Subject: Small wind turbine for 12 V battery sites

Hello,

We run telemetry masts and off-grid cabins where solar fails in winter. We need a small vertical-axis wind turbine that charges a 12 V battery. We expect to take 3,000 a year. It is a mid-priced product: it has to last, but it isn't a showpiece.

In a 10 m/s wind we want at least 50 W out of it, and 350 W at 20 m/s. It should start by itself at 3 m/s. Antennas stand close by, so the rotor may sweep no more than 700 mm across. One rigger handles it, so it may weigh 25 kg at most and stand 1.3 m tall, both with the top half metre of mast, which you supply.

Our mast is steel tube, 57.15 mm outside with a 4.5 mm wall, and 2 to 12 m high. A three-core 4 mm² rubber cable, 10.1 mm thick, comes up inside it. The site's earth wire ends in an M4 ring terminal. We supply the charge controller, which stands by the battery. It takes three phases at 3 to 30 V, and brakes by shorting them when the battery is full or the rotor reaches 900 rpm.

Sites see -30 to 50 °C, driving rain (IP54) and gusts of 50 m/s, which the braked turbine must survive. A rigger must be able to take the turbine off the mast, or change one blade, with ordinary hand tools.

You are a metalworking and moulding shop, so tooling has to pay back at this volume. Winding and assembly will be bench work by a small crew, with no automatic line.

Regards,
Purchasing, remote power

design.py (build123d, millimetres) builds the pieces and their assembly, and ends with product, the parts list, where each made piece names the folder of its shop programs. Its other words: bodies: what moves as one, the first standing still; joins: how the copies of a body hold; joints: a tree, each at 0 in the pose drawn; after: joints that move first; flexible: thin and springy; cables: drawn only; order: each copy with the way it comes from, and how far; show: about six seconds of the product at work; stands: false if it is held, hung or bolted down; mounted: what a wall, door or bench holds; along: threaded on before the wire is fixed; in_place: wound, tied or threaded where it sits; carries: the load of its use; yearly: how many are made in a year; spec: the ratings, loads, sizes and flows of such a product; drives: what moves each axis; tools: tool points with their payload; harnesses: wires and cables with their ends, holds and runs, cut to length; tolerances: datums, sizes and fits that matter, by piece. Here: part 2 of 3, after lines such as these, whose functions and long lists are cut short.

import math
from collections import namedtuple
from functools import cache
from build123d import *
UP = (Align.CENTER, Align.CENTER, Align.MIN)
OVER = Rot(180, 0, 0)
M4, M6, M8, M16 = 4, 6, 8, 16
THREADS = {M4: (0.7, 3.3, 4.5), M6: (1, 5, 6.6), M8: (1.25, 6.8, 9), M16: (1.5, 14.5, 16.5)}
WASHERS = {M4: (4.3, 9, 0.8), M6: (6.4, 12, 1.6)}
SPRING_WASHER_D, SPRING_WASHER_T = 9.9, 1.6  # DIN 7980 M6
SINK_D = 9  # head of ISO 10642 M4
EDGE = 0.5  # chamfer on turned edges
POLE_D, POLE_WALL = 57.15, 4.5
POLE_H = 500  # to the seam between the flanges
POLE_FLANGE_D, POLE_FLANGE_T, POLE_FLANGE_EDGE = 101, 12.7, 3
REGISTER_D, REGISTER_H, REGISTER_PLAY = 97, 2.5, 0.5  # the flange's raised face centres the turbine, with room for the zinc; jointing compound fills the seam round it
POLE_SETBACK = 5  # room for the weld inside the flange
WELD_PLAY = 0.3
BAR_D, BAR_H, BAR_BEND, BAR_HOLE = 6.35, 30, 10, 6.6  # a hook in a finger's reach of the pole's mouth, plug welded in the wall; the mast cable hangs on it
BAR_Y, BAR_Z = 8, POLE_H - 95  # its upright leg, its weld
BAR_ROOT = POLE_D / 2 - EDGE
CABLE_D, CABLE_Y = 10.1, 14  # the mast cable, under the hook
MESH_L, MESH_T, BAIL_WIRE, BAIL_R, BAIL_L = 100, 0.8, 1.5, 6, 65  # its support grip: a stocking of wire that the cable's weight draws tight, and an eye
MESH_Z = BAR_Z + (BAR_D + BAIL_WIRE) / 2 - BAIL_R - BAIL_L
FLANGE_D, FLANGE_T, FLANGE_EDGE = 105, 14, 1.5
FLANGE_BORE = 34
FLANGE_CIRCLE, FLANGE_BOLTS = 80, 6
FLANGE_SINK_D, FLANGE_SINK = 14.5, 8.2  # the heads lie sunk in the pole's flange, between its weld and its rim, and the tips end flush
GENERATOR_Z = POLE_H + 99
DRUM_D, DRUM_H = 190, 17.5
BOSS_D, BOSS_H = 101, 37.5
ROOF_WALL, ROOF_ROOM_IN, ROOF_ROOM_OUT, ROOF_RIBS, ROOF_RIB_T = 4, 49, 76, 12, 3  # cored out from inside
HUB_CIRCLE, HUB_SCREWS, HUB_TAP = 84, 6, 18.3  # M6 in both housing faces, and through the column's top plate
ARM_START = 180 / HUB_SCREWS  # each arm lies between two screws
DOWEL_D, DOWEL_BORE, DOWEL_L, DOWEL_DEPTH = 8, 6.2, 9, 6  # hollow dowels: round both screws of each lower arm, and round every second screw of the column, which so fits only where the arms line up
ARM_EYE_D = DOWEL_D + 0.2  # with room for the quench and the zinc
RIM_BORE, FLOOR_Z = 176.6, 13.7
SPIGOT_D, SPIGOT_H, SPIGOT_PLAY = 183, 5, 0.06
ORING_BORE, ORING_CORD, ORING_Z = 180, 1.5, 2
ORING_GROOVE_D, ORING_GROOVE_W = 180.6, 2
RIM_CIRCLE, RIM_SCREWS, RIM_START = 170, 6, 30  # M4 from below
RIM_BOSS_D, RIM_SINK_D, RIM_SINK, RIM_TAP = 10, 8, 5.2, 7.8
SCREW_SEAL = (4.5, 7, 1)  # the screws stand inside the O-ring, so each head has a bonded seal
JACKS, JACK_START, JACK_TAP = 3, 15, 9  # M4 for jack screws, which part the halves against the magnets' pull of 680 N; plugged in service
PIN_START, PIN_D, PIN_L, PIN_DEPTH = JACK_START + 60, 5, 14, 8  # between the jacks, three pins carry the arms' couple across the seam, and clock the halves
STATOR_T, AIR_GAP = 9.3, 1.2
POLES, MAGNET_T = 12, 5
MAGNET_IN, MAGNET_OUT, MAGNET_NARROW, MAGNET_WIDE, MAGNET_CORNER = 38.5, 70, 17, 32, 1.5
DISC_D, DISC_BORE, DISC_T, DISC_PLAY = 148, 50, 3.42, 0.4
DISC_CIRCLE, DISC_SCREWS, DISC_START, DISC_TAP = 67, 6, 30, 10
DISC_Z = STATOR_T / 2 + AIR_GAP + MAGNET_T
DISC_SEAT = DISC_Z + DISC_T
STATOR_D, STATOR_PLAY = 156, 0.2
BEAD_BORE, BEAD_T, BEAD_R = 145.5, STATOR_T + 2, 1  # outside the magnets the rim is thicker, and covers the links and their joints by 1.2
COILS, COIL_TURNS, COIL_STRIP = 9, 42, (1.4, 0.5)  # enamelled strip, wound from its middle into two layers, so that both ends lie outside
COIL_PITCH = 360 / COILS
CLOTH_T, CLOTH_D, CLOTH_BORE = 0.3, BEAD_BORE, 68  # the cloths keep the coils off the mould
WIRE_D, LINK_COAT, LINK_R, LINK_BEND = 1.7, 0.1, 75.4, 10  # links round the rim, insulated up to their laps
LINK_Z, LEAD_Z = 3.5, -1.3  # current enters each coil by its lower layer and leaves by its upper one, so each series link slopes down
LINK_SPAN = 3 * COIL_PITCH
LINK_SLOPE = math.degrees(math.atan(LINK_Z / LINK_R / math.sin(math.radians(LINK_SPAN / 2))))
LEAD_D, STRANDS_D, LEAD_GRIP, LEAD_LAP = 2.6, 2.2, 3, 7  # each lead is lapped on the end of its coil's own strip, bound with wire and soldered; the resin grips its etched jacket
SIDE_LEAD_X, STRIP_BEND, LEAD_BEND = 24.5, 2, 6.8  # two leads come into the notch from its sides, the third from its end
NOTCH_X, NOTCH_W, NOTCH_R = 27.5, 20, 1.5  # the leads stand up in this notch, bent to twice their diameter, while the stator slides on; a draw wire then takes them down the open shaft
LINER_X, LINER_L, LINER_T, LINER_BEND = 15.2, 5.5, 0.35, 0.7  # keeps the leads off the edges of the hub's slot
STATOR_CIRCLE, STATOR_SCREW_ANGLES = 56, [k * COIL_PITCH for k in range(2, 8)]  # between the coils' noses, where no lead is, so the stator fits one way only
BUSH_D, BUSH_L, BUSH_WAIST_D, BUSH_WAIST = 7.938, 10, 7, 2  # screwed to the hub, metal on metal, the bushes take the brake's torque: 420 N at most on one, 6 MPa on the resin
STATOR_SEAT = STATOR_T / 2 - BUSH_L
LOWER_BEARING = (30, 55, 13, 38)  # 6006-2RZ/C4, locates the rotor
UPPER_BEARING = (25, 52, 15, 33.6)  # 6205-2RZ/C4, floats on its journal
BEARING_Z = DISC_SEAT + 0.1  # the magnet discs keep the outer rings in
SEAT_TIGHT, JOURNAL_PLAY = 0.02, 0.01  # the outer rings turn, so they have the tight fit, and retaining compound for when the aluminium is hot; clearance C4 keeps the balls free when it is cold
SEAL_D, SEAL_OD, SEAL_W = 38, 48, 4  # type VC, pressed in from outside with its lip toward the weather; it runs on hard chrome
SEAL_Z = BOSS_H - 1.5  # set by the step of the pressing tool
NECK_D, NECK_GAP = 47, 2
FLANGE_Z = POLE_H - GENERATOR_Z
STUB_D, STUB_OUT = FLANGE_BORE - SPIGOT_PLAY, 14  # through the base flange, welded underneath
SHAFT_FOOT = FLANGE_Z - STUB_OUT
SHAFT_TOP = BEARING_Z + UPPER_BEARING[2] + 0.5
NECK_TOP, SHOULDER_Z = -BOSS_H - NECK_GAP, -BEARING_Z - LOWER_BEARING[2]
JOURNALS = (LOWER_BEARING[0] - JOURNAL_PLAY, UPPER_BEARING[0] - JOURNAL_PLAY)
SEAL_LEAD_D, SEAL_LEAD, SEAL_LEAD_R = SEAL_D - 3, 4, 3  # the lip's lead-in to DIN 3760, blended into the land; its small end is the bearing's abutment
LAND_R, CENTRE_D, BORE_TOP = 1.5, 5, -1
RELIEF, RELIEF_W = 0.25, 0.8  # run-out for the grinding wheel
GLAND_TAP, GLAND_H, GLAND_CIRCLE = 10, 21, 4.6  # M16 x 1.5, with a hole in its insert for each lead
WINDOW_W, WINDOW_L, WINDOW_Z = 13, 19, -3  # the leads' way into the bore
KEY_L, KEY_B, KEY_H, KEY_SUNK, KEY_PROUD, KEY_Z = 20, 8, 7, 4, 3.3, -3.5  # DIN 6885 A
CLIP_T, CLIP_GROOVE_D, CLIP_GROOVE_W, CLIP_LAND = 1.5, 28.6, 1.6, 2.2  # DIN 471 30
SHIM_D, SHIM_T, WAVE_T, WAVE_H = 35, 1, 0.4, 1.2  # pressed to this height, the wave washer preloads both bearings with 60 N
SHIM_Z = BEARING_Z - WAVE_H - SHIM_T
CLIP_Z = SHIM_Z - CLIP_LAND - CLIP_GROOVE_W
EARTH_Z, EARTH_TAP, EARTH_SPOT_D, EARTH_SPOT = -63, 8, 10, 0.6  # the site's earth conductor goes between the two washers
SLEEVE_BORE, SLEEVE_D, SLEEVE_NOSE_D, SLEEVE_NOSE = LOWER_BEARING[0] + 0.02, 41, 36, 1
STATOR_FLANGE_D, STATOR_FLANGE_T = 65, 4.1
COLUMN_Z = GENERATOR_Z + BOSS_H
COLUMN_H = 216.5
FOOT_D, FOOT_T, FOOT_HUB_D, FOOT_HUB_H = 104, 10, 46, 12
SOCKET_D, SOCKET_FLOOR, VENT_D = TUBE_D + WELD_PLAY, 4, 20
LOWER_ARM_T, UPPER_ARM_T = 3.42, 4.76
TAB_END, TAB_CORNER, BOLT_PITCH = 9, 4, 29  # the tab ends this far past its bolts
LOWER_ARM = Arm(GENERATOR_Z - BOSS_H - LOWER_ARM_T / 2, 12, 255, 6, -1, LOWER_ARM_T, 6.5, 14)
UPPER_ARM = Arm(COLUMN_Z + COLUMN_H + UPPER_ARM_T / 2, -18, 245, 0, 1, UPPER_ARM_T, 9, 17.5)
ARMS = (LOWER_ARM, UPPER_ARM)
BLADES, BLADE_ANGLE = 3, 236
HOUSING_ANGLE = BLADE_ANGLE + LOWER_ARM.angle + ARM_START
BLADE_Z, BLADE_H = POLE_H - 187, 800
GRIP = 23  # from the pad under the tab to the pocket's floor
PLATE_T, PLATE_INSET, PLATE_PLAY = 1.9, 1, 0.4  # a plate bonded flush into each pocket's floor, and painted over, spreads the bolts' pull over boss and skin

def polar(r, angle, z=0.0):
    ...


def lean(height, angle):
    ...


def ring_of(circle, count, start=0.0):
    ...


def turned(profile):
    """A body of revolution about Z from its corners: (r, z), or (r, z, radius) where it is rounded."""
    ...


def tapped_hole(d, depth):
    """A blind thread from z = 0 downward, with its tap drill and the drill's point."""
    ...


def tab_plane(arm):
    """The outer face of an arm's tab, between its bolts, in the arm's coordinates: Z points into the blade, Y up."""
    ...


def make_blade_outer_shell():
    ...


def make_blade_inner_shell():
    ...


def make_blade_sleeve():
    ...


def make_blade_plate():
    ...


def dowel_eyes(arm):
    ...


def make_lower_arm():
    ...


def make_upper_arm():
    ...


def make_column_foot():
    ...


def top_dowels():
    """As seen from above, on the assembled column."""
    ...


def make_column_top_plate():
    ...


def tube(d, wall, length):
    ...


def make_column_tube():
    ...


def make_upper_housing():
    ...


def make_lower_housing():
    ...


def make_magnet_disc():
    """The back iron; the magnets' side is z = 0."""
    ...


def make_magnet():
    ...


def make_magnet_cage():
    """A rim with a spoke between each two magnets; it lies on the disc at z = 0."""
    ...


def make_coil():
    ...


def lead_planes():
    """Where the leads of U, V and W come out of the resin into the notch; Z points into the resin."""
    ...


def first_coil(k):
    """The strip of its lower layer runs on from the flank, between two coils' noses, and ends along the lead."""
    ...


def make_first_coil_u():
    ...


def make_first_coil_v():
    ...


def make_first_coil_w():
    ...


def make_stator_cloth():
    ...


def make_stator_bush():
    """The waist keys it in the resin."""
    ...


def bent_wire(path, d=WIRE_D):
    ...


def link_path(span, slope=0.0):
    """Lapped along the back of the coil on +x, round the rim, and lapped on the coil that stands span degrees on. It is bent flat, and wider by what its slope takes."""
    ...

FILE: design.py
@cache
def make_series_link():
    return bent_wire(link_path(LINK_SPAN, LINK_SLOPE))


@cache
def make_star_link():
    return bent_wire(link_path(COIL_PITCH))


# Phases U, V, W start at the coils at -20, 20 and 60 degrees, and take every third coil; the last three meet in the star point.
COIL_PLACES = ring_of(0, COILS, -COIL_PITCH / 2)
SERIES_PLACES = [place * Rot(0, 0, LINK_SPAN / 2) * Rot(-LINK_SLOPE, 0, 0) * Rot(0, 0, -LINK_SPAN / 2) for place in COIL_PLACES[:-3]]  # from z = +LINK_Z to -LINK_Z
STAR_PLACES = [Pos(0, 0, LINK_Z) * place for place in COIL_PLACES[-3:-1]]
CLOTH_PLACES = [face * Pos(0, 0, STATOR_T / 2 - CLOTH_T) for face in (OVER, Pos())]
BUSH_PLACES = [Pos(polar(STATOR_CIRCLE / 2, angle, STATOR_SEAT)) for angle in STATOR_SCREW_ANGLES]


def stator_inserts():
    """All that lies in the mould: coils, coated links, the leads' ends with their joints, bushes and cloths."""
    coil, bush, cloth = make_coil(), make_stator_bush(), make_stator_cloth()
    series, star = (bent_wire(path, WIRE_D + 2 * LINK_COAT) for path in (link_path(LINK_SPAN, LINK_SLOPE), link_path(COIL_PITCH)))
    return [*(place * (first_coil(k) if k < 3 else coil) for k, place in enumerate(COIL_PLACES)),
            *(place * series for place in SERIES_PLACES), *(place * star for place in STAR_PLACES),
            *(Solid.make_cylinder(LEAD_D / 2, LEAD_GRIP + LEAD_LAP, plane) for plane in lead_planes()),
            *(place * bush for place in BUSH_PLACES), *(place * cloth for place in CLOTH_PLACES)]


def make_stator_casting():
    with BuildPart() as stator:
        with BuildSketch(Plane.XZ):
            with Locations(((STATOR_D + BEAD_BORE) / 4, 0)):
                RectangleRounded((STATOR_D - BEAD_BORE) / 2, BEAD_T, BEAD_R)
        revolve(axis=Axis.Z)
        Cylinder(BEAD_BORE / 2, STATOR_T)
        with BuildSketch() as bore:
            Circle(SLEEVE_D / 2 + STATOR_PLAY)
            Rectangle(NOTCH_X, NOTCH_W, align=(Align.MIN, Align.CENTER))
            fillet(bore.vertices(), NOTCH_R)
        extrude(amount=STATOR_T, both=True, mode=Mode.SUBTRACT)
        with Locations(*BUSH_PLACES):
            Hole(BUSH_WAIST_D / 2)
        add(stator_inserts(), mode=Mode.SUBTRACT)
    return stator.part


def make_lead_liner():
    """A channel along X from x = 0, with its floor on z = 0."""
    with BuildPart() as liner:
        with BuildSketch(Plane.YZ) as channel:
            Rectangle(WINDOW_W, STATOR_T, align=(Align.CENTER, Align.MIN))
            fillet(channel.vertices().group_by(Axis.Y)[0], LINER_BEND + LINER_T)
            with Locations((0, LINER_T)):
                RectangleRounded(WINDOW_W - 2 * LINER_T, 2 * STATOR_T, LINER_BEND, align=(Align.CENTER, Align.MIN), mode=Mode.SUBTRACT)
        extrude(amount=LINER_L)
    return liner.part


def hub_foot():
    """From the face on the bearing to the flange's rim."""
    sleeve, nose, under = SLEEVE_D / 2, SLEEVE_NOSE - BEARING_Z, STATOR_SEAT - STATOR_FLANGE_T
    return [(SLEEVE_BORE / 2 + EDGE, -BEARING_Z), (SLEEVE_NOSE_D / 2, -BEARING_Z), (SLEEVE_NOSE_D / 2 + SLEEVE_NOSE, nose), (sleeve - EDGE, nose), (sleeve, nose + EDGE),
            (sleeve, under, 1.5), (STATOR_FLANGE_D / 2 - EDGE, under), (STATOR_FLANGE_D / 2, under + EDGE)]


def hub_head():
    """From the face under the circlip, over the stator's seat, to the flange's rim."""
    sleeve, seat = SLEEVE_D / 2, STATOR_SEAT
    return [(SLEEVE_BORE / 2, CLIP_Z), (sleeve - EDGE, CLIP_Z), (sleeve, CLIP_Z - EDGE), (sleeve, seat), (STATOR_FLANGE_D / 2 - EDGE, seat), (STATOR_FLANGE_D / 2, seat - EDGE)]


def make_stator_hub():
    with BuildPart() as hub:
        add(turned([*hub_foot(), *reversed(hub_head()), (SLEEVE_BORE / 2, EDGE - BEARING_Z)]))
        Box(SLEEVE_BORE / 2 + KEY_PROUD, KEY_B, 4 * BEARING_Z, align=(Align.MAX, Align.CENTER, Align.CENTER), mode=Mode.SUBTRACT)
        with Locations((0, 0, STATOR_SEAT)):
            Box(STATOR_FLANGE_D / 2, WINDOW_W, 2 * BEARING_Z, align=(Align.MIN, Align.CENTER, Align.MIN), mode=Mode.SUBTRACT)
        with Locations(*(polar(STATOR_CIRCLE / 2, a) for a in STATOR_SCREW_ANGLES)):
            Hole(M4 / 2)
    return hub.part


# Shaft, base flange and pole


def shaft_foot():
    """From the gland's seat, over the stub, up the neck."""
    stub, neck, shoulder = STUB_D / 2, NECK_D / 2, FLANGE_Z + FLANGE_T
    return [(M16 / 2 + EDGE, SHAFT_FOOT), (stub - 1, SHAFT_FOOT), (stub, SHAFT_FOOT + 1), (stub, shoulder), (neck, shoulder)]


def shaft_head():
    """From the centre hole down over both journals and the seal's land to the neck."""
    lower, upper = (d / 2 for d in JOURNALS)
    land, neck = SEAL_D / 2, NECK_D / 2
    return [(CENTRE_D / 2, SHAFT_TOP), (upper - 1, SHAFT_TOP), (upper, SHAFT_TOP - 1), (upper, SHIM_Z), (lower - EDGE, SHIM_Z), (lower, SHIM_Z - EDGE),
            (lower, SHOULDER_Z), (SEAL_LEAD_D / 2, SHOULDER_Z), (land, SHOULDER_Z - SEAL_LEAD, SEAL_LEAD_R), (land, NECK_TOP, LAND_R), (neck - 1, NECK_TOP), (neck, NECK_TOP - 1)]


def shaft_grooves():
    """Diameter, lower flank and width: the two reliefs, then the circlip's groove."""
    return [(JOURNALS[0] - 2 * RELIEF, SHOULDER_Z, RELIEF_W), (JOURNALS[1] - 2 * RELIEF, SHIM_Z, RELIEF_W), (CLIP_GROOVE_D, CLIP_Z, CLIP_GROOVE_W)]


def make_shaft():
    neck, bore = NECK_D / 2, THREADS[M16][1] / 2
    centre = [(0, SHAFT_TOP - lean(CENTRE_D / 2, 60))]
    lead_way = [(0, BORE_TOP + lean(bore, 20)), (bore, BORE_TOP), (bore, SHAFT_FOOT + GLAND_TAP), (M16 / 2, SHAFT_FOOT + GLAND_TAP), (M16 / 2, SHAFT_FOOT + EDGE)]
    with BuildPart() as shaft:
        add(turned([*shaft_foot(), *reversed(shaft_head()), *centre, *lead_way]))
        for d, z, width in shaft_grooves():
            with Locations((0, 0, z)):
                add(washer(d, NECK_D, width), mode=Mode.SUBTRACT)
        with BuildSketch(Plane.YZ):
            with Locations((0, WINDOW_Z)):
                SlotOverall(WINDOW_L, WINDOW_W, rotation=90)
        extrude(amount=neck, mode=Mode.SUBTRACT)
        with BuildSketch(Plane.YZ.offset(KEY_SUNK - LOWER_BEARING[0] / 2)):
            with Locations((0, KEY_Z)):
                SlotOverall(KEY_L, KEY_B, rotation=90)
        extrude(amount=-KEY_H, mode=Mode.SUBTRACT)
        with Locations(Pos(neck - EARTH_SPOT, 0, EARTH_Z) * Rot(0, 90, 0)):
            Cylinder(EARTH_SPOT_D / 2, 2 * EARTH_SPOT, align=UP, mode=Mode.SUBTRACT)
            add(tapped_hole(M4, EARTH_TAP), mode=Mode.SUBTRACT)
    return shaft.part


def make_base_flange():
    with BuildPart() as flange:
        Cylinder(FLANGE_D / 2, FLANGE_T, align=UP)
        fillet(flange.faces().sort_by(Axis.Z)[-1].edges(), FLANGE_EDGE)
        Hole(FLANGE_BORE / 2)
        Cylinder(REGISTER_D / 2, REGISTER_H, align=UP, mode=Mode.SUBTRACT)
        chamfer(flange.faces().sort_by(Axis.Z)[0].edges() + flange.faces().sort_by(Axis.Z)[-1].inner_wires()[0].edges(), EDGE)
        with PolarLocations(FLANGE_CIRCLE / 2, FLANGE_BOLTS):
            Hole(M8 / 2)
    return flange.part


def raised_face():
    """From the bolting face, z = 0, down to the rim."""
    r, shoulder = (REGISTER_D - REGISTER_PLAY) / 2, -REGISTER_H - REGISTER_PLAY
    return [(r - EDGE, 0), (r, -EDGE), (r, shoulder), (POLE_FLANGE_D / 2, shoulder)]


def make_pole_flange():
    with BuildPart() as flange:
        add(turned([(0, 0), *raised_face(), (POLE_FLANGE_D / 2, -POLE_FLANGE_T, POLE_FLANGE_EDGE), (0, -POLE_FLANGE_T)]))
        Hole((POLE_D + WELD_PLAY) / 2)
        with Locations(Pos(0, 0, -POLE_FLANGE_T) * OVER):
            with PolarLocations(FLANGE_CIRCLE / 2, FLANGE_BOLTS):
                CounterBoreHole(THREADS[M8][2] / 2, FLANGE_SINK_D / 2, FLANGE_SINK)
    return flange.part


def make_pole():
    with BuildPart() as pole:
        add(tube(POLE_D, POLE_WALL, POLE_H + REGISTER_H - POLE_SETBACK))
        with Locations(Plane((0, POLE_D / 2, BAR_Z), z_dir=(0, 1, 0))):
            Hole(BAR_HOLE / 2, 2 * POLE_WALL)
    return pole.part


def cable_bar_path():
    with BuildLine(mode=Mode.PRIVATE) as path:
        FilletPolyline((BAR_ROOT, 0), (BAR_Y, 0), (BAR_Y, BAR_H), radius=BAR_BEND)
    return path.wire()


def make_cable_bar():
    return bent_wire(cable_bar_path(), BAR_D)


# Standard parts


def socket_screw(d, length, head, key):
    """head: its (r, z) corners from the shank to the top face; key: across the flats of the socket."""
    top = head[-1][1]
    with BuildPart() as screw:
        add(turned([(0, -length), (0.4 * d, -length), (d / 2, 0.1 * d - length), *head, (0, top)]))
        with BuildSketch(Plane.XY.offset(top)):
            RegularPolygon(key / 2, 6, major_radius=False)
        extrude(amount=-0.55 * key, mode=Mode.SUBTRACT)
    return screw.part


def cap_screw(d, length):
    across, high, key = {M4: (7, 4, 3), M6: (10, 6, 5), M8: (13, 8, 6)}[d]  # ISO 4762
    return socket_screw(d, length, [(d / 2, 0), (across / 2, 0), (across / 2, 0.9 * high), (0.45 * across, high)], key)


def make_disc_screw():
    return socket_screw(M4, 12, [(M4 / 2, (M4 - SINK_D) / 2), (SINK_D / 2, 0)], 2.5)  # ISO 10642


def make_arm_screw():
    """ISO 4017: a spanner or crowfoot reaches its head from the side, over the base flange."""
    with BuildPart() as screw:
        with BuildSketch():
            RegularPolygon(5, 6, major_radius=False)
        extrude(amount=22, both=True)
        add(turned([(0, -22), (2.4, -22), (3, -21.4), (3, 0), (5, 0), (5.9, 0.5), (5.9, 3.4), (4.9, 4), (0, 4)]), mode=Mode.INTERSECT)
    return screw.part


def washer(bore, outside, thickness):
    return tube(outside, (outside - bore) / 2, thickness)


def make_spring_washer():
    with BuildPart() as ring:
        add(washer(6.1, SPRING_WASHER_D, SPRING_WASHER_T))
        with Locations(Location((SPRING_WASHER_D / 2, 0, SPRING_WASHER_T / 2), (30, 0, 0))):
            Box(SPRING_WASHER_D / 2, 0.3, 4 * SPRING_WASHER_T, mode=Mode.SUBTRACT)
    return ring.part


def make_blade_nut():
    with BuildPart() as nut:
        with BuildSketch():
            RegularPolygon(5, 6, major_radius=False)
        extrude(amount=7)
        add(turned([(3, 0), (4.9, 0), (5.8, 0.6), (5.8, 4.6), (4.7, 5.2), (4.7, 6.3), (4, 7), (3, 7)]), mode=Mode.INTERSECT)
    return nut.part


def inner_ring(bearing):
    bore, _, width, over = bearing
    return washer(bore, over, width)


def outer_ring(bearing):
    """With the balls and the two seals, which lie below the rings' faces."""
    _, outside, width, over = bearing
    r, lip, race = outside / 2, over / 2 + 0.05, outside / 2 - 3.5
    return turned([(lip, 0.5), (race, 0.5), (race, 0), (r, 0, 1), (r, width, 1), (race, width), (race, width - 0.5), (lip, width - 0.5)])


def make_shaft_seal():
    """Its back is z = 0; case and lip point up."""
    shaft, bore, wall, lip = SEAL_D / 2, SEAL_OD / 2, 1.3, 0.6
    case = [(bore - EDGE, 0), (bore, EDGE), (bore, SEAL_W - EDGE), (bore - EDGE, SEAL_W), (bore - wall, SEAL_W), (bore - wall, wall)]
    return turned([*case, (shaft + 2 * wall - lip, wall), (shaft + lip, SEAL_W - lip), (shaft, SEAL_W - 2 * lip), (shaft + wall, wall - EDGE), (shaft + wall, 0)])


def make_o_ring():
    """As it lies stretched on the floor of its groove."""
    with BuildPart() as ring:
        Torus((ORING_GROOVE_D + ORING_CORD) / 2, ORING_CORD / 2)
    return ring.part


def make_circlip():
    inner, back, lug, gap = CLIP_GROOVE_D / 2, 3.5, 5, 4.2
    with BuildPart() as ring:
        with BuildSketch():
            with Locations((0, 0.2 * back)):
                Circle(inner + 0.8 * back)
            RectangleRounded(gap + 8, inner + lug, 1.5, align=(Align.CENTER, Align.MAX))
            Circle(inner, mode=Mode.SUBTRACT)
            Rectangle(gap, inner + 2 * lug, align=(Align.CENTER, Align.MAX), mode=Mode.SUBTRACT)
            with Locations((-gap, -inner - lug / 2), (gap, -inner - lug / 2)):
                Circle(1, mode=Mode.SUBTRACT)
        extrude(amount=CLIP_T)
    return ring.part


def make_wave_washer():
    wave = (WAVE_H - WAVE_T) / 2
    rims = [Edge.make_spline([polar(d / 2, a, wave + wave * math.cos(math.radians(3 * a))) for a in range(0, 360, 10)], periodic=True) for d in (UPPER_BEARING[0] + 0.3, SHIM_D)]
    with BuildPart() as spring:
        extrude(Face.make_surface_from_curves(*rims), amount=WAVE_T, dir=(0, 0, 1))
    return spring.part


def make_hollow_dowel():
    r, bore, lead = DOWEL_D / 2, DOWEL_BORE / 2, lean(EDGE, 30)
    return turned([(bore, 0), (r - lead, 0), (r, EDGE), (r, DOWEL_L - EDGE), (r - lead, DOWEL_L), (bore, DOWEL_L)])


def make_seam_pin():
    with BuildPart() as pin:
        Cylinder(PIN_D / 2, PIN_L, align=UP)
        chamfer(pin.edges().filter_by(GeomType.CIRCLE), EDGE)
    return pin.part


def make_key():
    with BuildPart() as key:
        with BuildSketch():
            SlotOverall(KEY_L, KEY_B)
        extrude(amount=KEY_H)
        chamfer(key.edges().filter_by(Plane.XY), 0.3)
    return key.part


def make_cable_gland():
    """M16 x 1.5, tightened on the three leads; the thread points to -z."""
    with BuildPart() as gland:
        add(turned([(4.9, -6), (7.3, -6), (8, -5.3), (8, 0), (7.5, 0), (7.5, 6), (8.6, 6), (8.6, GLAND_H, 3.5), (0, GLAND_H), (0, 11), (4.9, 11)]))
        with PolarLocations(GLAND_CIRCLE / 2, 3, 180):
            Hole(LEAD_D / 2)
        for z, high in ((0, 5), (6, 7.5)):
            with BuildSketch(Plane.XY.offset(z)):
                RegularPolygon(9, 6, major_radius=False)
                Circle(7, mode=Mode.SUBTRACT)
            extrude(amount=high)
    return gland.part


def make_cable_grip():
    """The stocking hangs down from z = 0, closed on the cable; its eye stands on the +y side."""
    throat = BAIL_L - BAIL_R**2 / BAIL_L
    cheek = math.sqrt(BAIL_R**2 - (BAIL_L - throat) ** 2)
    back = Plane.XZ.offset(-CABLE_D / 2 - BAIL_WIRE)
    with BuildPart() as grip:
        with BuildLine(back) as eye:
            Line((-BAIL_WIRE, 0), (-cheek, throat))
            TangentArc((-cheek, throat), (cheek, throat), tangent=(BAIL_WIRE - cheek, throat))
            Line((cheek, throat), (BAIL_WIRE, 0))
        with BuildSketch(Plane(eye.line @ 0, z_dir=eye.line % 0)):
            Circle(BAIL_WIRE / 2)
        sweep(path=eye.line)
        with BuildSketch(Plane(back.origin)):
            SlotCenterToCenter(2 * BAIL_WIRE, 1.6 * BAIL_WIRE)
        extrude(amount=BAIL_R, both=True)
        with Locations((0, 0, -MESH_L)):
            add(tube(CABLE_D + 2 * MESH_T, MESH_T, MESH_L))
    return grip.part


if __name__ == "__main__":
    gap = Pos(0, 0, GENERATOR_Z)
    upper = gap * Rot(0, 0, HOUSING_ANGLE)
    lower = upper * OVER
    discs = [half * Pos(0, 0, DISC_Z) * OVER for half in (lower, upper)]
    foot = upper * Pos(0, 0, BOSS_H)
    top = Pos(0, 0, COLUMN_Z + COLUMN_H) * Rot(0, 0, BLADE_ANGLE + UPPER_ARM.angle - ARM_START)
    blades = ring_of(0, BLADES, BLADE_ANGLE)
    arms = {arm: [place * Pos(0, 0, arm.z) * Rot(0, 0, arm.angle) for place in blades] for arm in ARMS}
    bolts = [arms[arm][k] * tab_plane(arm).location * Pos(s * BOLT_PITCH / 2, 0, 0) for k in range(BLADES) for arm in arms for s in (-1, 1)]
    arm_seats = [face * place for face in (lower * Pos(0, 0, BOSS_H + LOWER_ARM_T), top * Pos(0, 0, UPPER_ARM_T)) for place in ring_of(HUB_CIRCLE, HUB_SCREWS)]
    foot_seats = [foot * Pos(0, 0, FOOT_T) * place for place in ring_of(HUB_CIRCLE, HUB_SCREWS)]
    tab_seats = [place * Pos(0, 0, -ARMS[k // 2 % 2].t) * OVER for k, place in enumerate(bolts)]
    pocket_seats = [place * Pos(0, 0, GRIP) for place in bolts]
    dowel_floors = [*(half * Pos(0, 0, BOSS_H - DOWEL_DEPTH) * place for half, count in ((lower, HUB_SCREWS), (upper, BLADES)) for place in ring_of(HUB_CIRCLE, count)),
                    *(top * Pos(seat.X, seat.Y, -DOWEL_DEPTH) for seat in top_dowels())]
    on_washer = Pos(0, 0, WASHERS[M6][2])
    on_both_washers = on_washer * Pos(0, 0, SPRING_WASHER_T)
    flange_seats = [Pos(0, 0, POLE_H + REGISTER_H - POLE_FLANGE_T + FLANGE_SINK) * OVER * place for place in ring_of(FLANGE_CIRCLE, FLANGE_BOLTS)]
    rim_seats, jack_seats = ([lower * Pos(0, 0, DRUM_H - RIM_SINK) * place for place in ring_of(RIM_CIRCLE, *ring)] for ring in ((RIM_SCREWS, RIM_START), (JACKS, JACK_START)))
    on_seal = Pos(0, 0, SCREW_SEAL[2])
    earth = gap * Pos(NECK_D / 2 - EARTH_SPOT, 0, EARTH_Z) * Rot(0, 90, 0)

    outer_shell, inner_shell, blade_sleeve, blade_plate = make_blade_outer_shell(), make_blade_inner_shell(), make_blade_sleeve(), make_blade_plate()
    lower_arm, upper_arm = make_lower_arm(), make_upper_arm()
    disc, cage, magnet, coil = make_magnet_disc(), make_magnet_cage(), make_magnet(), make_coil()
    stator_cloth, stator_bush = make_stator_cloth(), make_stator_bush()
    flange_screw, housing_screw, arm_screw, column_screw, blade_bolt = cap_screw(M8, 16), cap_screw(M4, 25), make_arm_screw(), cap_screw(M6, 30), cap_screw(M6, 40)
    short_screw, disc_screw, stator_screw, spring_washer, blade_nut = cap_screw(M4, 8), make_disc_screw(), cap_screw(M4, 14), make_spring_washer(), make_blade_nut()
    plain_washer, earth_washer, hollow_dowel = washer(*WASHERS[M6]), washer(*WASHERS[M4]), make_hollow_dowel()
    top_screw, screw_seal, seam_pin = cap_screw(M6, 16), washer(*SCREW_SEAL), make_seam_pin()

    assembly = Compound(children=[
        Pos(0, 0, 0) * make_pole(),  # Pole-1
        Pos(0, 0, POLE_H + REGISTER_H) * make_pole_flange(),  # Pole flange-1
        Pos(0, 0, BAR_Z) * Plane.YZ.location * make_cable_bar(),  # Cable bar-1
        Pos(0, CABLE_Y, MESH_Z) * make_cable_grip(),  # Cable grip-1
        Pos(0, 0, POLE_H) * make_base_flange(),  # Base flange-1
        *[seat * flange_screw for seat in flange_seats],  # Flange screw
        gap * make_shaft(),  # Shaft-1
        gap * Pos(0, 0, SHAFT_FOOT) * OVER * make_cable_gland(),  # Cable gland-1
        *[earth * Pos(0, 0, k * WASHERS[M4][2]) * earth_washer for k in range(2)],  # Earth washer
        earth * Pos(0, 0, 2 * WASHERS[M4][2]) * cap_screw(M4, 8),  # Earth screw-1
        gap * Pos(KEY_SUNK - LOWER_BEARING[0] / 2, 0, KEY_Z) * Rot(0, -90, 0) * make_key(),  # Key-1
        gap * make_stator_hub(),  # Stator hub-1
        gap * make_stator_casting(),  # Stator casting-1
        gap * COIL_PLACES[0] * make_first_coil_u(),  # First coil U-1
        gap * COIL_PLACES[1] * make_first_coil_v(),  # First coil V-1
        gap * COIL_PLACES[2] * make_first_coil_w(),  # First coil W-1
        *[gap * place * coil for place in COIL_PLACES[3:]],  # Coil
        *[gap * place * make_series_link() for place in SERIES_PLACES],  # Series link
        *[gap * place * make_star_link() for place in STAR_PLACES],  # Star link
        *[gap * place * stator_cloth for place in CLOTH_PLACES],  # Stator cloth
        *[gap * place * stator_bush for place in BUSH_PLACES],  # Stator bush
        gap * Pos(LINER_X, 0, STATOR_SEAT) * make_lead_liner(),  # Lead liner-1
        *[gap * place * Pos(0, 0, BUSH_L) * stator_screw for place in BUSH_PLACES],  # Stator screw
        gap * Pos(0, 0, CLIP_Z) * make_circlip(),  # Circlip-1
        gap * Pos(0, 0, SHIM_Z) * washer(UPPER_BEARING[0] + 0.06, SHIM_D, SHIM_T),  # Shim ring-1
        gap * Pos(0, 0, SHIM_Z + SHIM_T) * make_wave_washer(),  # Wave washer-1
        lower * Pos(0, 0, BEARING_Z) * inner_ring(LOWER_BEARING),  # Lower bearing inner ring-1
        lower * Pos(0, 0, BEARING_Z) * outer_ring(LOWER_BEARING),  # Lower bearing outer ring-1
        upper * Pos(0, 0, BEARING_Z) * inner_ring(UPPER_BEARING),  # Upper bearing inner ring-1
        upper * Pos(0, 0, BEARING_Z) * outer_ring(UPPER_BEARING),  # Upper bearing outer ring-1
        lower * make_lower_housing(),  # Lower housing-1
        upper * make_upper_housing(),  # Upper housing-1
        lower * Pos(0, 0, SEAL_Z - SEAL_W) * make_shaft_seal(),  # Shaft seal-1
        gap * Pos(0, 0, ORING_Z) * make_o_ring(),  # O-ring-1
        *[place * disc for place in discs],  # Magnet disc
        *[place * cage for place in discs],  # Magnet cage
        *[face * place * magnet for face in discs for place in ring_of(MAGNET_IN + MAGNET_OUT, POLES, 180 / POLES)],  # Magnet
        *[face * place * disc_screw for face in discs for place in ring_of(DISC_CIRCLE, DISC_SCREWS, DISC_START)],  # Disc screw
        *[seat * screw_seal for seat in rim_seats + jack_seats],  # Sealing washer
        *[seat * on_seal * housing_screw for seat in rim_seats],  # Housing screw
        *[seat * on_seal * short_screw for seat in jack_seats],  # Jack hole screw
        foot * make_column_foot(),  # Column foot-1
        foot * Pos(0, 0, SOCKET_FLOOR) * make_column_tube(),  # Column tube-1
        top * OVER * make_column_top_plate(),  # Column top plate-1
        *[place * lower_arm for place in arms[LOWER_ARM]],  # Lower arm
        *[place * upper_arm for place in arms[UPPER_ARM]],  # Upper arm
        *[floor * hollow_dowel for floor in dowel_floors],  # Hollow dowel
        *[lower * Pos(0, 0, PIN_DEPTH - PIN_L - SPIGOT_H) * place * seam_pin for place in ring_of(RIM_CIRCLE, JACKS, PIN_START)],  # Seam pin
        *[seat * plain_washer for seat in arm_seats + foot_seats],  # Hub washer
        *[seat * on_washer * spring_washer for seat in arm_seats + foot_seats],  # Spring washer
        *[seat * on_both_washers * arm_screw for seat in arm_seats[:HUB_SCREWS]],  # Arm screw
        *[seat * on_both_washers * top_screw for seat in arm_seats[HUB_SCREWS:]],  # Top plate screw
        *[seat * on_both_washers * column_screw for seat in foot_seats],  # Column screw
        *[place * Pos(0, 0, BLADE_Z) * outer_shell for place in blades],  # Blade outer shell
        *[place * Pos(0, 0, BLADE_Z) * inner_shell for place in blades],  # Blade inner shell
        *[place * blade_sleeve for place in bolts],  # Blade sleeve
        *[arms[arm][k] * tab_plane(arm).location * Pos(0, 0, GRIP - PLATE_T) * blade_plate for k in range(BLADES) for arm in ARMS],  # Blade plate
        *[seat * on_washer * blade_bolt for seat in tab_seats],  # Blade bolt
        *[seat * plain_washer for seat in pocket_seats + tab_seats],  # Blade washer
        *[seat * on_washer * blade_nut for seat in pocket_seats],  # Blade nut
    ])


def copies(name, count, first=1):
    return [f"{name}-{k}" for k in range(first, first + count)]


def made(name, material, finish):
    return {name: {"folder": name.lower().replace(" ", "_"), "material": material, "finish": finish}}


def put(names, way, travel):
    return {"put": names, "from": list(way), "travel": travel}


def put_round(names, start, rise):
    """Screws on a circle under an overhang: each comes in from the side, then along its hole."""
    return [{"put": [name], "path": [[0, 0, rise], list(polar(DRUM_D / 2, start + 360 * k / len(names) * (1 if rise > 0 else -1)))]} for k, name in enumerate(names)]


def thread(d, length):
    return [{"male": True, "d": d, "pitch": THREADS[d][0], "from": [0, 0, 0], "to": [0, 0, -length]}]


ABOVE, BELOW = (0, 0, 1), (0, 0, -1)

def half_steps(name, k, inside):
    """Bearing, magnets and disc go into a housing half from its open side."""
    return [
        put([f"{name} bearing outer ring-1", f"{name} bearing inner ring-1"], inside, 45),
        {"group": f"{name.lower()} magnet ring", "steps": [{"put": [f"Magnet disc-{k + 1}"]}, put([f"Magnet cage-{k + 1}"], inside, 15), put(copies("Magnet", POLES, k * POLES + 1), inside, 20)]},
        put([f"@{name.lower()} magnet ring"], inside, 30),
        put(copies("Disc screw", DISC_SCREWS, k * DISC_SCREWS + 1), inside, 35),
    ]


def blade_steps(k):
    """A blade's shells are bonded over their locators and drilled as one. Sleeves and plates cure bolted to a flat dummy tab. The blade is then offered up to its two tabs and bolted."""
    angle = BLADE_ANGLE + 360 * k / BLADES
    joints = [(polar(1, angle + arm.angle + arm.skew), 4 * k + 2 * level + 1) for level, arm in enumerate(ARMS)]
    inserts = [step for out, first in joints for step in (put(copies("Blade sleeve", 2, first), out, 40), put([f"Blade plate-{(first + 1) // 2}"], out, 30))]
    steps = [{"group": f"blade {k + 1}", "steps": [{"put": [f"Blade inner shell-{k + 1}"]}, put([f"Blade outer shell-{k + 1}"], polar(1, angle), 250), *inserts]},
             put([f"@blade {k + 1}"], polar(1, angle), 300)]
    for out, first in joints:
        steps += [put(copies("Blade washer", 2, 4 * BLADES + first), -out, 30), put(copies("Blade bolt", 2, first), -out, 45),
                  put(copies("Blade washer", 2, first), out, 30), put(copies("Blade nut", 2, first), out, 30)]
    return steps


def lead_bend(lead):
    """Square out of the resin, and round toward the shaft's window."""
    mouth, out, inward = lead.origin + (0, 0, GENERATOR_Z), -lead.z_dir, Vector(-1, 0, 0)
    return [list(mouth + (out * math.sin(a) + inward * (1 - math.cos(a))) * LEAD_BEND) for a in map(math.radians, (0, 45, 90))]


def on_skin(d, z):
    return [0, d / 2, z]


def seats(d, places, size="H7", position=0.05):
    return [{"at": list(at), "d": d, "size": size, "position": position} for at in places]


def spots(circle, count, z, start=0):
    return [polar(circle / 2, start + 360 * k / count, z) for k in range(count)]


def keyway_flanks(x):
    return [{"at": [x, s * KEY_B / 2, KEY_Z], "place": 0.02} for s in (-1, 1)]


def housing_tolerances(bearing, joint_d, joint_z, joint_fit, others):
    """The bearing's seat is N7 and runs true with the joint; the depths of disc seat and shoulder set the air gap."""
    joint = on_skin(joint_d, 0.8 * joint_z)
    return {"general": "ISO 2768-mK", "datums": [[(RIM_BORE + SPIGOT_D) / 4, 0, joint_z], joint],
            "features": [{"at": on_skin(bearing[1] - SEAT_TIGHT, BEARING_Z + bearing[2] / 2), "size": [SEAT_TIGHT - 0.039, SEAT_TIGHT - 0.009], "position": 0.03, "ra": 0.8},
                         {"at": [(ROOF_ROOM_IN + DISC_D / 2) / 2, 0, DISC_SEAT], "place": 0.04}, {"at": on_skin(bearing[1] - 3, BEARING_Z + bearing[2]), "place": 0.04},
                         {"at": joint, "size": joint_fit, "ra": 1.6}, *others]}


def shaft_tolerances():
    """Both journals are g6: the inner rings stand still, and slide on. The groove's upper flank leaves the circlip 0.1 of play."""
    lower, upper = (on_skin(d, z) for d, z in zip(JOURNALS, (SHOULDER_Z + LOWER_BEARING[2] / 2, BEARING_Z + UPPER_BEARING[2] / 2)))
    g6 = [JOURNAL_PLAY - 0.02, JOURNAL_PLAY - 0.007]
    return {"general": "ISO 2768-mK", "datums": [on_skin(SEAL_LEAD_D - 3, SHOULDER_Z), lower],
            "features": [{"at": lower, "size": g6, "ra": 0.4}, {"at": upper, "size": g6, "position": 0.02, "ra": 0.4}, {"at": on_skin(SEAL_D, SEAL_W / 2 - SEAL_Z), "size": "h9", "position": 0.03, "ra": 0.4},
                         {"at": on_skin(CLIP_GROOVE_D + EDGE, CLIP_Z + CLIP_GROOVE_W), "place": 0.04}, *keyway_flanks((KEY_SUNK - LOWER_BEARING[0]) / 2), {"at": on_skin(STUB_D, FLANGE_Z), "size": "h8"}]}


def arm_tolerances(arm):
    """The eyes' position holds after the quench. With that of the seats and the zinc, 0.03 of their play is left."""
    return {"general": "ISO 2768-mK", "datums": [[HUB_CIRCLE, 0, -arm.way * arm.t / 2]], "features": seats(ARM_EYE_D, dowel_eyes(arm), "H9", 0.1)}


def flange_tolerances(face_z, register, fit, others):
    """Bolting face and register are the datums; sizes hold before coating."""
    return {"general": "ISO 2768-mK", "datums": [on_skin(FLANGE_CIRCLE, face_z), register], "features": [{"at": register, "size": fit}, *others]}


GREEN, GREY, BLACK, STAINLESS = "#0e7a2c paint", "#cbcdc9 paint", "black paint", "stainless steel"
PHASES = {phase: f"First coil {phase}-1" for phase in "UVW"}
WINDING, LINKS = [*PHASES.values(), *copies("Coil", COILS - 3)], [*copies("Series link", 6), *copies("Star link", 2)]
BUSHES = copies("Stator bush", len(BUSH_PLACES))
CORES = {"U": "brown", "V": "black", "W": "grey"}
DOWELS = {"Lower housing-1": copies("Hollow dowel", 2 * BLADES), "Upper housing-1": copies("Hollow dowel", BLADES, 2 * BLADES + 1), "Column top plate-1": copies("Hollow dowel", 2 * BLADES, 3 * BLADES + 1)}
TOP_RPM, LINE_VOLTS, PHASE_AMPS, BRAKE_TORQUE = 900, 19.9, 11.6, 50
HERTZ = TOP_RPM * POLES // 120
GLAND_Z = GENERATOR_Z + SHAFT_FOOT - 0.75 * GLAND_H
STRIP_Z, SPLICE_Z, LOOP_Z = MESH_Z + 30, POLE_H - 180, POLE_H - 230
# For each phase: the angle of its hole in the gland, the lead's length from its coil to there, and where its splice hangs
LEAD_WAYS = {"U": (300, 157, (12, -12)), "V": (180, 158, (-10, -12)), "W": (60, 157, (-17, 5))}
LEAD_LOOP, CORE_LOOP = 270, 225  # free lengths on both sides of a splice

product = {
    "name": "Helical vertical axis wind turbine",
    "yearly": 3000,
    "pieces": {
        **made("Blade outer shell", "SMC", GREEN),  # chopped glass and basalt fibre in resin
        **made("Blade inner shell", "SMC", GREEN),
        **made("Blade plate", "stainless steel 316", GREEN),
        **made("Blade sleeve", "stainless steel 316", STAINLESS),
        **made("Lower arm", "steel C45", BLACK),
        **made("Upper arm", "steel C45", BLACK),
        **made("Column foot", "structural steel S355", BLACK),
        **made("Column tube", "structural steel S355", BLACK),
        **made("Column top plate", "structural steel S355", BLACK),
        **made("Upper housing", "aluminium A380", GREY),
        **made("Lower housing", "aluminium A380", GREY),
        **made("Magnet disc", "mild steel S235", "zinc steel"),
        **made("Magnet cage", "PBT-GF30", "black plastic"),
        **made("Magnet", "magnet NdFeB", "nickel"),
        **made("First coil U", "copper winding", "copper"),
        **made("First coil V", "copper winding", "copper"),
        **made("First coil W", "copper winding", "copper"),
        **made("Coil", "copper winding", "copper"),
        **made("Series link", "copper", "copper"),
        **made("Star link", "copper", "copper"),
        **made("Stator casting", "cast epoxy", "#b9822f plastic"),
        **made("Stator cloth", "fabric", "#b9822f plastic"),  # woven glass, soaked by the pour
        **made("Stator bush", "brass C360", "brass"),
        **made("Lead liner", "polyester film", "white plastic"),
        **made("Stator hub", "free-cutting steel 11SMnPb30", "zinc steel"),
        **made("Shaft", "structural steel S355", GREY),
        **made("Base flange", "mild steel S235", GREY),
        **made("Pole flange", "mild steel S235", GREY),
        **made("Pole", "mild steel S235", GREY),
        **made("Cable bar", "mild steel S235", GREY),
        "Lower bearing inner ring": {"bought": "deep groove ball bearing 6006-2RZ/C4 sealed, 30 x 55 x 13, 13.8 kN", "material": "bearing steel 100Cr6", "finish": "steel", "grams": 35},
        "Lower bearing outer ring": {"bought": "deep groove ball bearing 6006-2RZ/C4 sealed, 30 x 55 x 13, 13.8 kN", "material": "bearing steel 100Cr6", "finish": "steel", "grams": 85},
        "Upper bearing inner ring": {"bought": "deep groove ball bearing 6205-2RZ/C4 sealed, 25 x 52 x 15, 14.8 kN", "material": "bearing steel 100Cr6", "finish": "steel", "grams": 40},
        "Upper bearing outer ring": {"bought": "deep groove ball bearing 6205-2RZ/C4 sealed, 25 x 52 x 15, 14.8 kN", "material": "bearing steel 100Cr6", "finish": "steel", "grams": 90},
        "Shaft seal": {"bought": f"rotary shaft seal {SEAL_D} x {SEAL_OD} x {SEAL_W}, type VC, one lip, unsprung, nbr", "material": "rubber", "finish": "black rubber", "grams": 5},
        "O-ring": {"bought": f"ORING {ORING_BORE}x{ORING_CORD}"},
        "Circlip": {"bought": "shaft circlip DIN 471 30 x 1.5, groove 28.6 x 1.6", "material": "spring steel", "finish": "blackened spring steel", "grams": 3.2, "flexible": True},
        "Shim ring": {"bought": "shim ring 25 x 35 x 1, steel, DIN 988", "material": "steel strip, cold rolled", "finish": "steel", "grams": 3.7},
        "Wave washer": {"bought": "wave spring washer 25 x 35 x 0.4, for 25 mm shaft, 60 N", "material": "spring steel", "finish": "bright steel", "grams": 1.4, "flexible": True},
        "Key": {"bought": "parallel key DIN6885 A 8 x 7 x 20, steel C45", "material": "steel C45", "finish": "bright steel", "grams": 8},
        "Cable gland": {"bought": "brass multi-hole cable gland M16 x 1.5, insert for 3 leads of 2 to 3 mm, IP68", "material": "brass", "finish": "nickel-plated", "grams": 26, "threads": thread(M16, 6)},
        "Cable grip": {"bought": "cable support grip, closed stainless wire mesh with one offset eye, for cable of 9 to 12 mm", "material": "stainless steel 316", "finish": STAINLESS, "grams": 14, "flexible": True},
        # Every M8 and M4 screw goes in with medium thread lock, which also seals the threads; the M8 are of A4-80 and take 18 N m for 12 kN, and the stator's screws 3 kN
        "Flange screw": {"bought": "ISO4762 M8x16", "finish": STAINLESS},
        "Earth screw": {"bought": "ISO4762 M4x8", "finish": "blackened stainless steel"},
        "Earth washer": {"bought": "ISO7089 M4", "finish": STAINLESS},
        "Stator screw": {"bought": "ISO4762 M4x14", "finish": STAINLESS},
        "Disc screw": {"bought": "ISO10642 M4x12", "finish": STAINLESS},
        "Housing screw": {"bought": "ISO4762 M4x25", "finish": STAINLESS},
        "Jack hole screw": {"bought": "ISO4762 M4x8", "finish": STAINLESS},
        "Sealing washer": {"bought": "bonded seal M4, 4.5 x 7 x 1, stainless ring with nbr lip", "material": "stainless steel 316", "finish": STAINLESS, "grams": 0.15},
        # Every M6 screw is of A4-80, and is tightened to 8 kN; no powder lies on the faces that it clamps
        "Column screw": {"bought": "ISO4762 M6x30", "finish": STAINLESS},
        "Arm screw": {"bought": "ISO4017 M6x22", "finish": STAINLESS},
        "Top plate screw": {"bought": "ISO4762 M6x16", "finish": STAINLESS},
        "Hollow dowel": {"bought": f"ground hollow dowel {DOWEL_D} x {DOWEL_BORE} x {DOWEL_L}, hardened stainless", "material": "stainless steel 420", "finish": STAINLESS, "grams": 1.4},
        "Seam pin": {"bought": f"ISO2338 {PIN_D}x{PIN_L}", "finish": STAINLESS},
        "Hub washer": {"bought": "ISO7089 M6", "finish": STAINLESS},
        "Spring washer": {"bought": "spring lock washer M6, DIN 7980, square section, 6.1 x 9.9 x 1.6", "material": "stainless spring steel 301", "finish": STAINLESS, "grams": 0.5},
        "Blade bolt": {"bought": "ISO4762 M6x40", "finish": STAINLESS},
        "Blade washer": {"bought": "ISO7089 M6", "finish": STAINLESS},
        "Blade nut": {"bought": "ISO7040 M6", "finish": STAINLESS},
    },
    "bodies": {
        "mast": ["Pole-1"],
        "rotor": ["Lower housing-1", "Upper housing-1", "Lower bearing outer ring-1", "Upper bearing outer ring-1", "Shaft seal-1", "O-ring-1",
                  *copies("Magnet disc", 2), *copies("Magnet cage", 2), *copies("Magnet", 2 * POLES), *copies("Disc screw", 2 * DISC_SCREWS),
                  *copies("Sealing washer", RIM_SCREWS + JACKS), *copies("Housing screw", RIM_SCREWS), *copies("Jack hole screw", JACKS),
                  "Column foot-1", "Column tube-1", "Column top plate-1", *copies("Column screw", HUB_SCREWS),
                  *copies("Lower arm", BLADES), *copies("Upper arm", BLADES), *copies("Hollow dowel", 5 * BLADES), *copies("Seam pin", JACKS), *copies("Arm screw", HUB_SCREWS), *copies("Top plate screw", HUB_SCREWS),
                  *copies("Hub washer", 3 * HUB_SCREWS), *copies("Spring washer", 3 * HUB_SCREWS),
                  *copies("Blade outer shell", BLADES), *copies("Blade inner shell", BLADES), *copies("Blade plate", 2 * BLADES), *copies("Blade sleeve", 4 * BLADES),
                  *copies("Blade bolt", 4 * BLADES), *copies("Blade washer", 8 * BLADES), *copies("Blade nut", 4 * BLADES)],
    },
    "joins": [
        # MIG fillet welds of 4 mm leg, all round; the hook is plug welded
        ["Pole flange-1", "Pole-1", "weld"], ["Cable bar-1", "Pole-1", "weld"], ["Base flange-1", "Shaft-1", "weld"],
        ["Column foot-1", "Column tube-1", "weld"], ["Column top plate-1", "Column tube-1", "weld"],
        ["Cable grip-1", "Cable bar-1", "linked"],
        ["Lower bearing outer ring-1", "Lower housing-1", "press"], ["Upper bearing outer ring-1", "Upper housing-1", "press"], ["Shaft seal-1", "Lower housing-1", "press"],
        *[[dowel, host, "press"] for host, dowels in DOWELS.items() for dowel in dowels],
        *[[pin, "Lower housing-1", "press"] for pin in copies("Seam pin", JACKS)],
        # Toughened epoxy on lands, spar, ribs and bosses; the bolts pass through both shells
        *[[f"Blade outer shell-{k + 1}", f"Blade inner shell-{k + 1}", "glue"] for k in range(BLADES)],
        *[[f"Blade sleeve-{k + 1}", f"Blade {side} shell-{k // 4 + 1}", "glue"] for k in range(4 * BLADES) for side in ("outer", "inner")],
        *[[f"Blade plate-{k + 1}", f"Blade outer shell-{k // 2 + 1}", "glue"] for k in range(2 * BLADES)],
        *[[f"Magnet-{k + 1}", f"Magnet disc-{k // POLES + 1}", "glue"] for k in range(2 * POLES)],
        *[[f"Magnet cage-{k}", f"Magnet disc-{k}", "glue"] for k in (1, 2)],
        *[[f"Series link-{k + 1}", WINDING[k + step], "solder"] for k in range(6) for step in (0, 3)],
        *[[f"Star link-{k + 1}", WINDING[k + step], "solder"] for k in range(2) for step in (6, 7)],
        *[["Stator casting-1", name, "overmould"] for name in (*WINDING, *LINKS, *BUSHES, *copies("Stator cloth", 2))],
        ["Lead liner-1", "Stator hub-1", "glue"],
    ],
    "joints": [{"name": "rotor", "type": "hinge", "on": "mast", "moves": "rotor", "at": [0, 0, GENERATOR_Z], "axis": [0, 0, -1]}],
    "drives": [{"joint": "rotor", "by": ["Stator casting-1", "Magnet disc-1"], "rated": 4.8, "peak": BRAKE_TORQUE, "speed": 6 * TOP_RPM, "brake": False}],
    "tools": [],
    # One supply: the stator, three phases in star with the star point insulated; 0.1 ohm a phase, and 13 V between phases, 2.8 A and 54 Hz at 540 rpm.
    # Three leads run down the shaft and through the gland. Crimped splices in glue-lined shrink sleeve join them to the mast cable; they are made above the pole's mouth, and stowed in it as a loop.
    # The charge controller stands apart with the 12 V battery and its fuse. It is of the MPPT kind: it rectifies, steps 3 to 30 V up or down to the battery's, and brakes by shorting the phases.
    # A stop from 900 rpm starts at 125 A and warms the winding by 7 K. Shorted in a storm of 36 m/s, with gusts of 50, the rotor creeps, and the winding loses about its rated 55 W.
    # The phases have no fuse, since one that blew would free the rotor. Shaft and pole are bonded through the zinc of their flange faces and the six screws, and earthed at the screw on the neck.
    "harnesses": [*[{
        "name": f"Lead {phase}", "after": "@stator",
        "ends": {"tail": {"on": PHASES[phase], "by": "solder", "at": list(lead.offset(LEAD_GRIP + LEAD_LAP / 2).origin + (0, 0, GENERATOR_Z)), "out": list(-lead.z_dir), "after": "Star link-2"},
                 "splice": {"by": "splice", "at": [*splice, SPLICE_Z], "along": [0, 0, -1], "mates": f"Mast cable.{phase}", "after": "@generator"}},
        "holds": {"gland": {"by": "Cable gland-1", "at": list(polar(GLAND_CIRCLE / 2, hole, GLAND_Z)), "along": [0, 0, -1], "after": "Cable gland-1"}},
        "runs": [["tail", length, *lead_bend(lead), list(polar(GLAND_CIRCLE / 2, hole, GENERATOR_Z - 20)), "gland", LEAD_LOOP, list(polar(GLAND_CIRCLE / 2, hole, SPLICE_Z)), [splice[0] / 2, splice[1] / 2, LOOP_Z], "splice"]],
        "wires": [[phase, "tail.1", "splice.1", "2.5 mm2 red PTFE", PHASE_AMPS]],
    } for lead, (phase, (hole, length, splice)) in zip(lead_planes(), LEAD_WAYS.items())], {
        "name": "Mast cable", "after": "Cable grip-1",
        "ends": {**{phase: {"by": "splice", "at": [*splice, SPLICE_Z], "along": [0, 0, 1], "mates": f"Lead {phase}.splice", "after": "@generator"} for phase, (*_, splice) in LEAD_WAYS.items()},
                 "jacket": {"by": "strip", "at": [0, CABLE_Y, STRIP_Z], "along": [0, 0, 1]},
                 "controller": {"by": "open", "at": [0, CABLE_Y, 0], "out": [0, 0, 1]}},
        "holds": {"grip": {"by": "Cable grip-1", "at": [0, CABLE_Y, MESH_Z - MESH_L / 2], "along": [0, 0, 1]}},
        "runs": [["controller", 288, "grip", 80, "jacket"], *[["jacket", CORE_LOOP, [splice[0] * 0.8, CABLE_Y, BAR_Z + BAR_H], [*splice, BAR_Z + BAR_H], phase] for phase, (*_, splice) in LEAD_WAYS.items()]],
        "wires": [[phase, f"jacket.{k + 1}", f"{phase}.1", f"4 mm2 {colour} flex", PHASE_AMPS] for k, (phase, colour) in enumerate(CORES.items())],
        "cables": [{"kind": "3x4 rubber cable", "d": CABLE_D, "from": "jacket", "to": "controller",
                    "cores": [[phase, str(k + 1), str(k + 1), colour, PHASE_AMPS] for k, (phase, colour) in enumerate(CORES.items())]}],
    }],
    "order": [
        {"put": ["Pole-1"]},
        {"put": ["Cable bar-1"], "path": [[0, -2 * POLE_WALL, 0], [0, 0, POLE_H - BAR_Z + BAR_D]]},
        put(["Pole flange-1"], ABOVE, 20),
        {"put": ["Cable grip-1"], "in_place": "threaded"},  # pushed onto the cable above the pole's mouth, and let down until its eye drops over the hook
        {"group": "generator", "steps": [
            {"put": ["Shaft-1"]},
            put(["Base flange-1"], BELOW, 40),
            *[put([name], (1, 0, 0), 45) for name in ("Earth washer-1", "Earth washer-2", "Earth screw-1")],
            {"group": "lower half", "steps": [{"put": ["Lower housing-1"]}, put(DOWELS["Lower housing-1"], BELOW, 15), put(copies("Seam pin", JACKS), ABOVE, 15),
                                              *half_steps("Lower", 0, ABOVE), put(["Shaft seal-1"], BELOW, 15), put(["O-ring-1"], ABOVE, 10)]},
            put(["@lower half"], ABOVE, 80),
            {"put": ["Key-1"], "path": [[-5, 0, 0], [0, 0, 50]]},
            {"group": "stator", "steps": [
                {"put": WINDING},
                *[put([name], ABOVE, 10) for name in LINKS],
                put(["Stator cloth-1"], BELOW, 10),
                put([*BUSHES, "Stator cloth-2"], ABOVE, 15),
                {"put": ["Stator casting-1"], "in_place": "poured"},
                {"group": "lined hub", "steps": [{"put": ["Stator hub-1"]}, put(["Lead liner-1"], ABOVE, 20)]},
                put(["@lined hub"], BELOW, 25),
                put(copies("Stator screw", len(STATOR_SCREW_ANGLES)), ABOVE, 25),
            ]},
            put(["@stator"], ABOVE, 55),
            put(["Cable gland-1"], BELOW, 20),  # slid up the leads once they hang out of the shaft
            *[put([name], ABOVE, 30) for name in ("Circlip-1", "Shim ring-1", "Wave washer-1")],
            {"group": "upper half", "steps": [{"put": ["Upper housing-1"]}, put(DOWELS["Upper housing-1"], ABOVE, 15), *half_steps("Upper", 1, BELOW)]},
            put(["@upper half"], ABOVE, 45),  # let down on three jack screws against the magnets' pull, never by hand
            put(copies("Sealing washer", RIM_SCREWS + JACKS), BELOW, 15),
            put(copies("Housing screw", RIM_SCREWS), BELOW, 35),
            put(copies("Jack hole screw", JACKS), BELOW, 20),
        ]},
        put(["@generator"], ABOVE, 50),
        put(copies("Flange screw", FLANGE_BOLTS), BELOW, 30),
        {"group": "column", "steps": [{"put": ["Column foot-1"]}, put(["Column tube-1"], ABOVE, 30), put(["Column top plate-1"], ABOVE, 25),
                                      put(DOWELS["Column top plate-1"], ABOVE, 15)]},
        put(["@column"], ABOVE, 20),
        *put_round(copies("Hub washer", HUB_SCREWS, 2 * HUB_SCREWS + 1), HOUSING_ANGLE, 10),
        *put_round(copies("Spring washer", HUB_SCREWS, 2 * HUB_SCREWS + 1), HOUSING_ANGLE, 10),
        *put_round(copies("Column screw", HUB_SCREWS), HOUSING_ANGLE, 35),
        *[{"put": [f"Lower arm-{k + 1}"], "path": [[0, 0, -DOWEL_L / 2], list(polar(100, BLADE_ANGLE + LOWER_ARM.angle + 360 * k / BLADES))]} for k in range(BLADES)],
        *put_round(copies("Hub washer", HUB_SCREWS), HOUSING_ANGLE, -10),
        *put_round(copies("Spring washer", HUB_SCREWS), HOUSING_ANGLE, -10),
        *put_round(copies("Arm screw", HUB_SCREWS), HOUSING_ANGLE, -25),
        put(copies("Upper arm", BLADES), ABOVE, 20),
        put(copies("Hub washer", HUB_SCREWS, HUB_SCREWS + 1), ABOVE, 30),
        put(copies("Spring washer", HUB_SCREWS, HUB_SCREWS + 1), ABOVE, 30),
        put(copies("Top plate screw", HUB_SCREWS), ABOVE, 40),
        *[step for k in range(BLADES) for step in blade_steps(k)],
    ],
    "show": [{"move": {"rotor": 360}, "seconds": 2.5}, {"move": {"rotor": 1440}, "seconds": 3.5, "steady": True}],
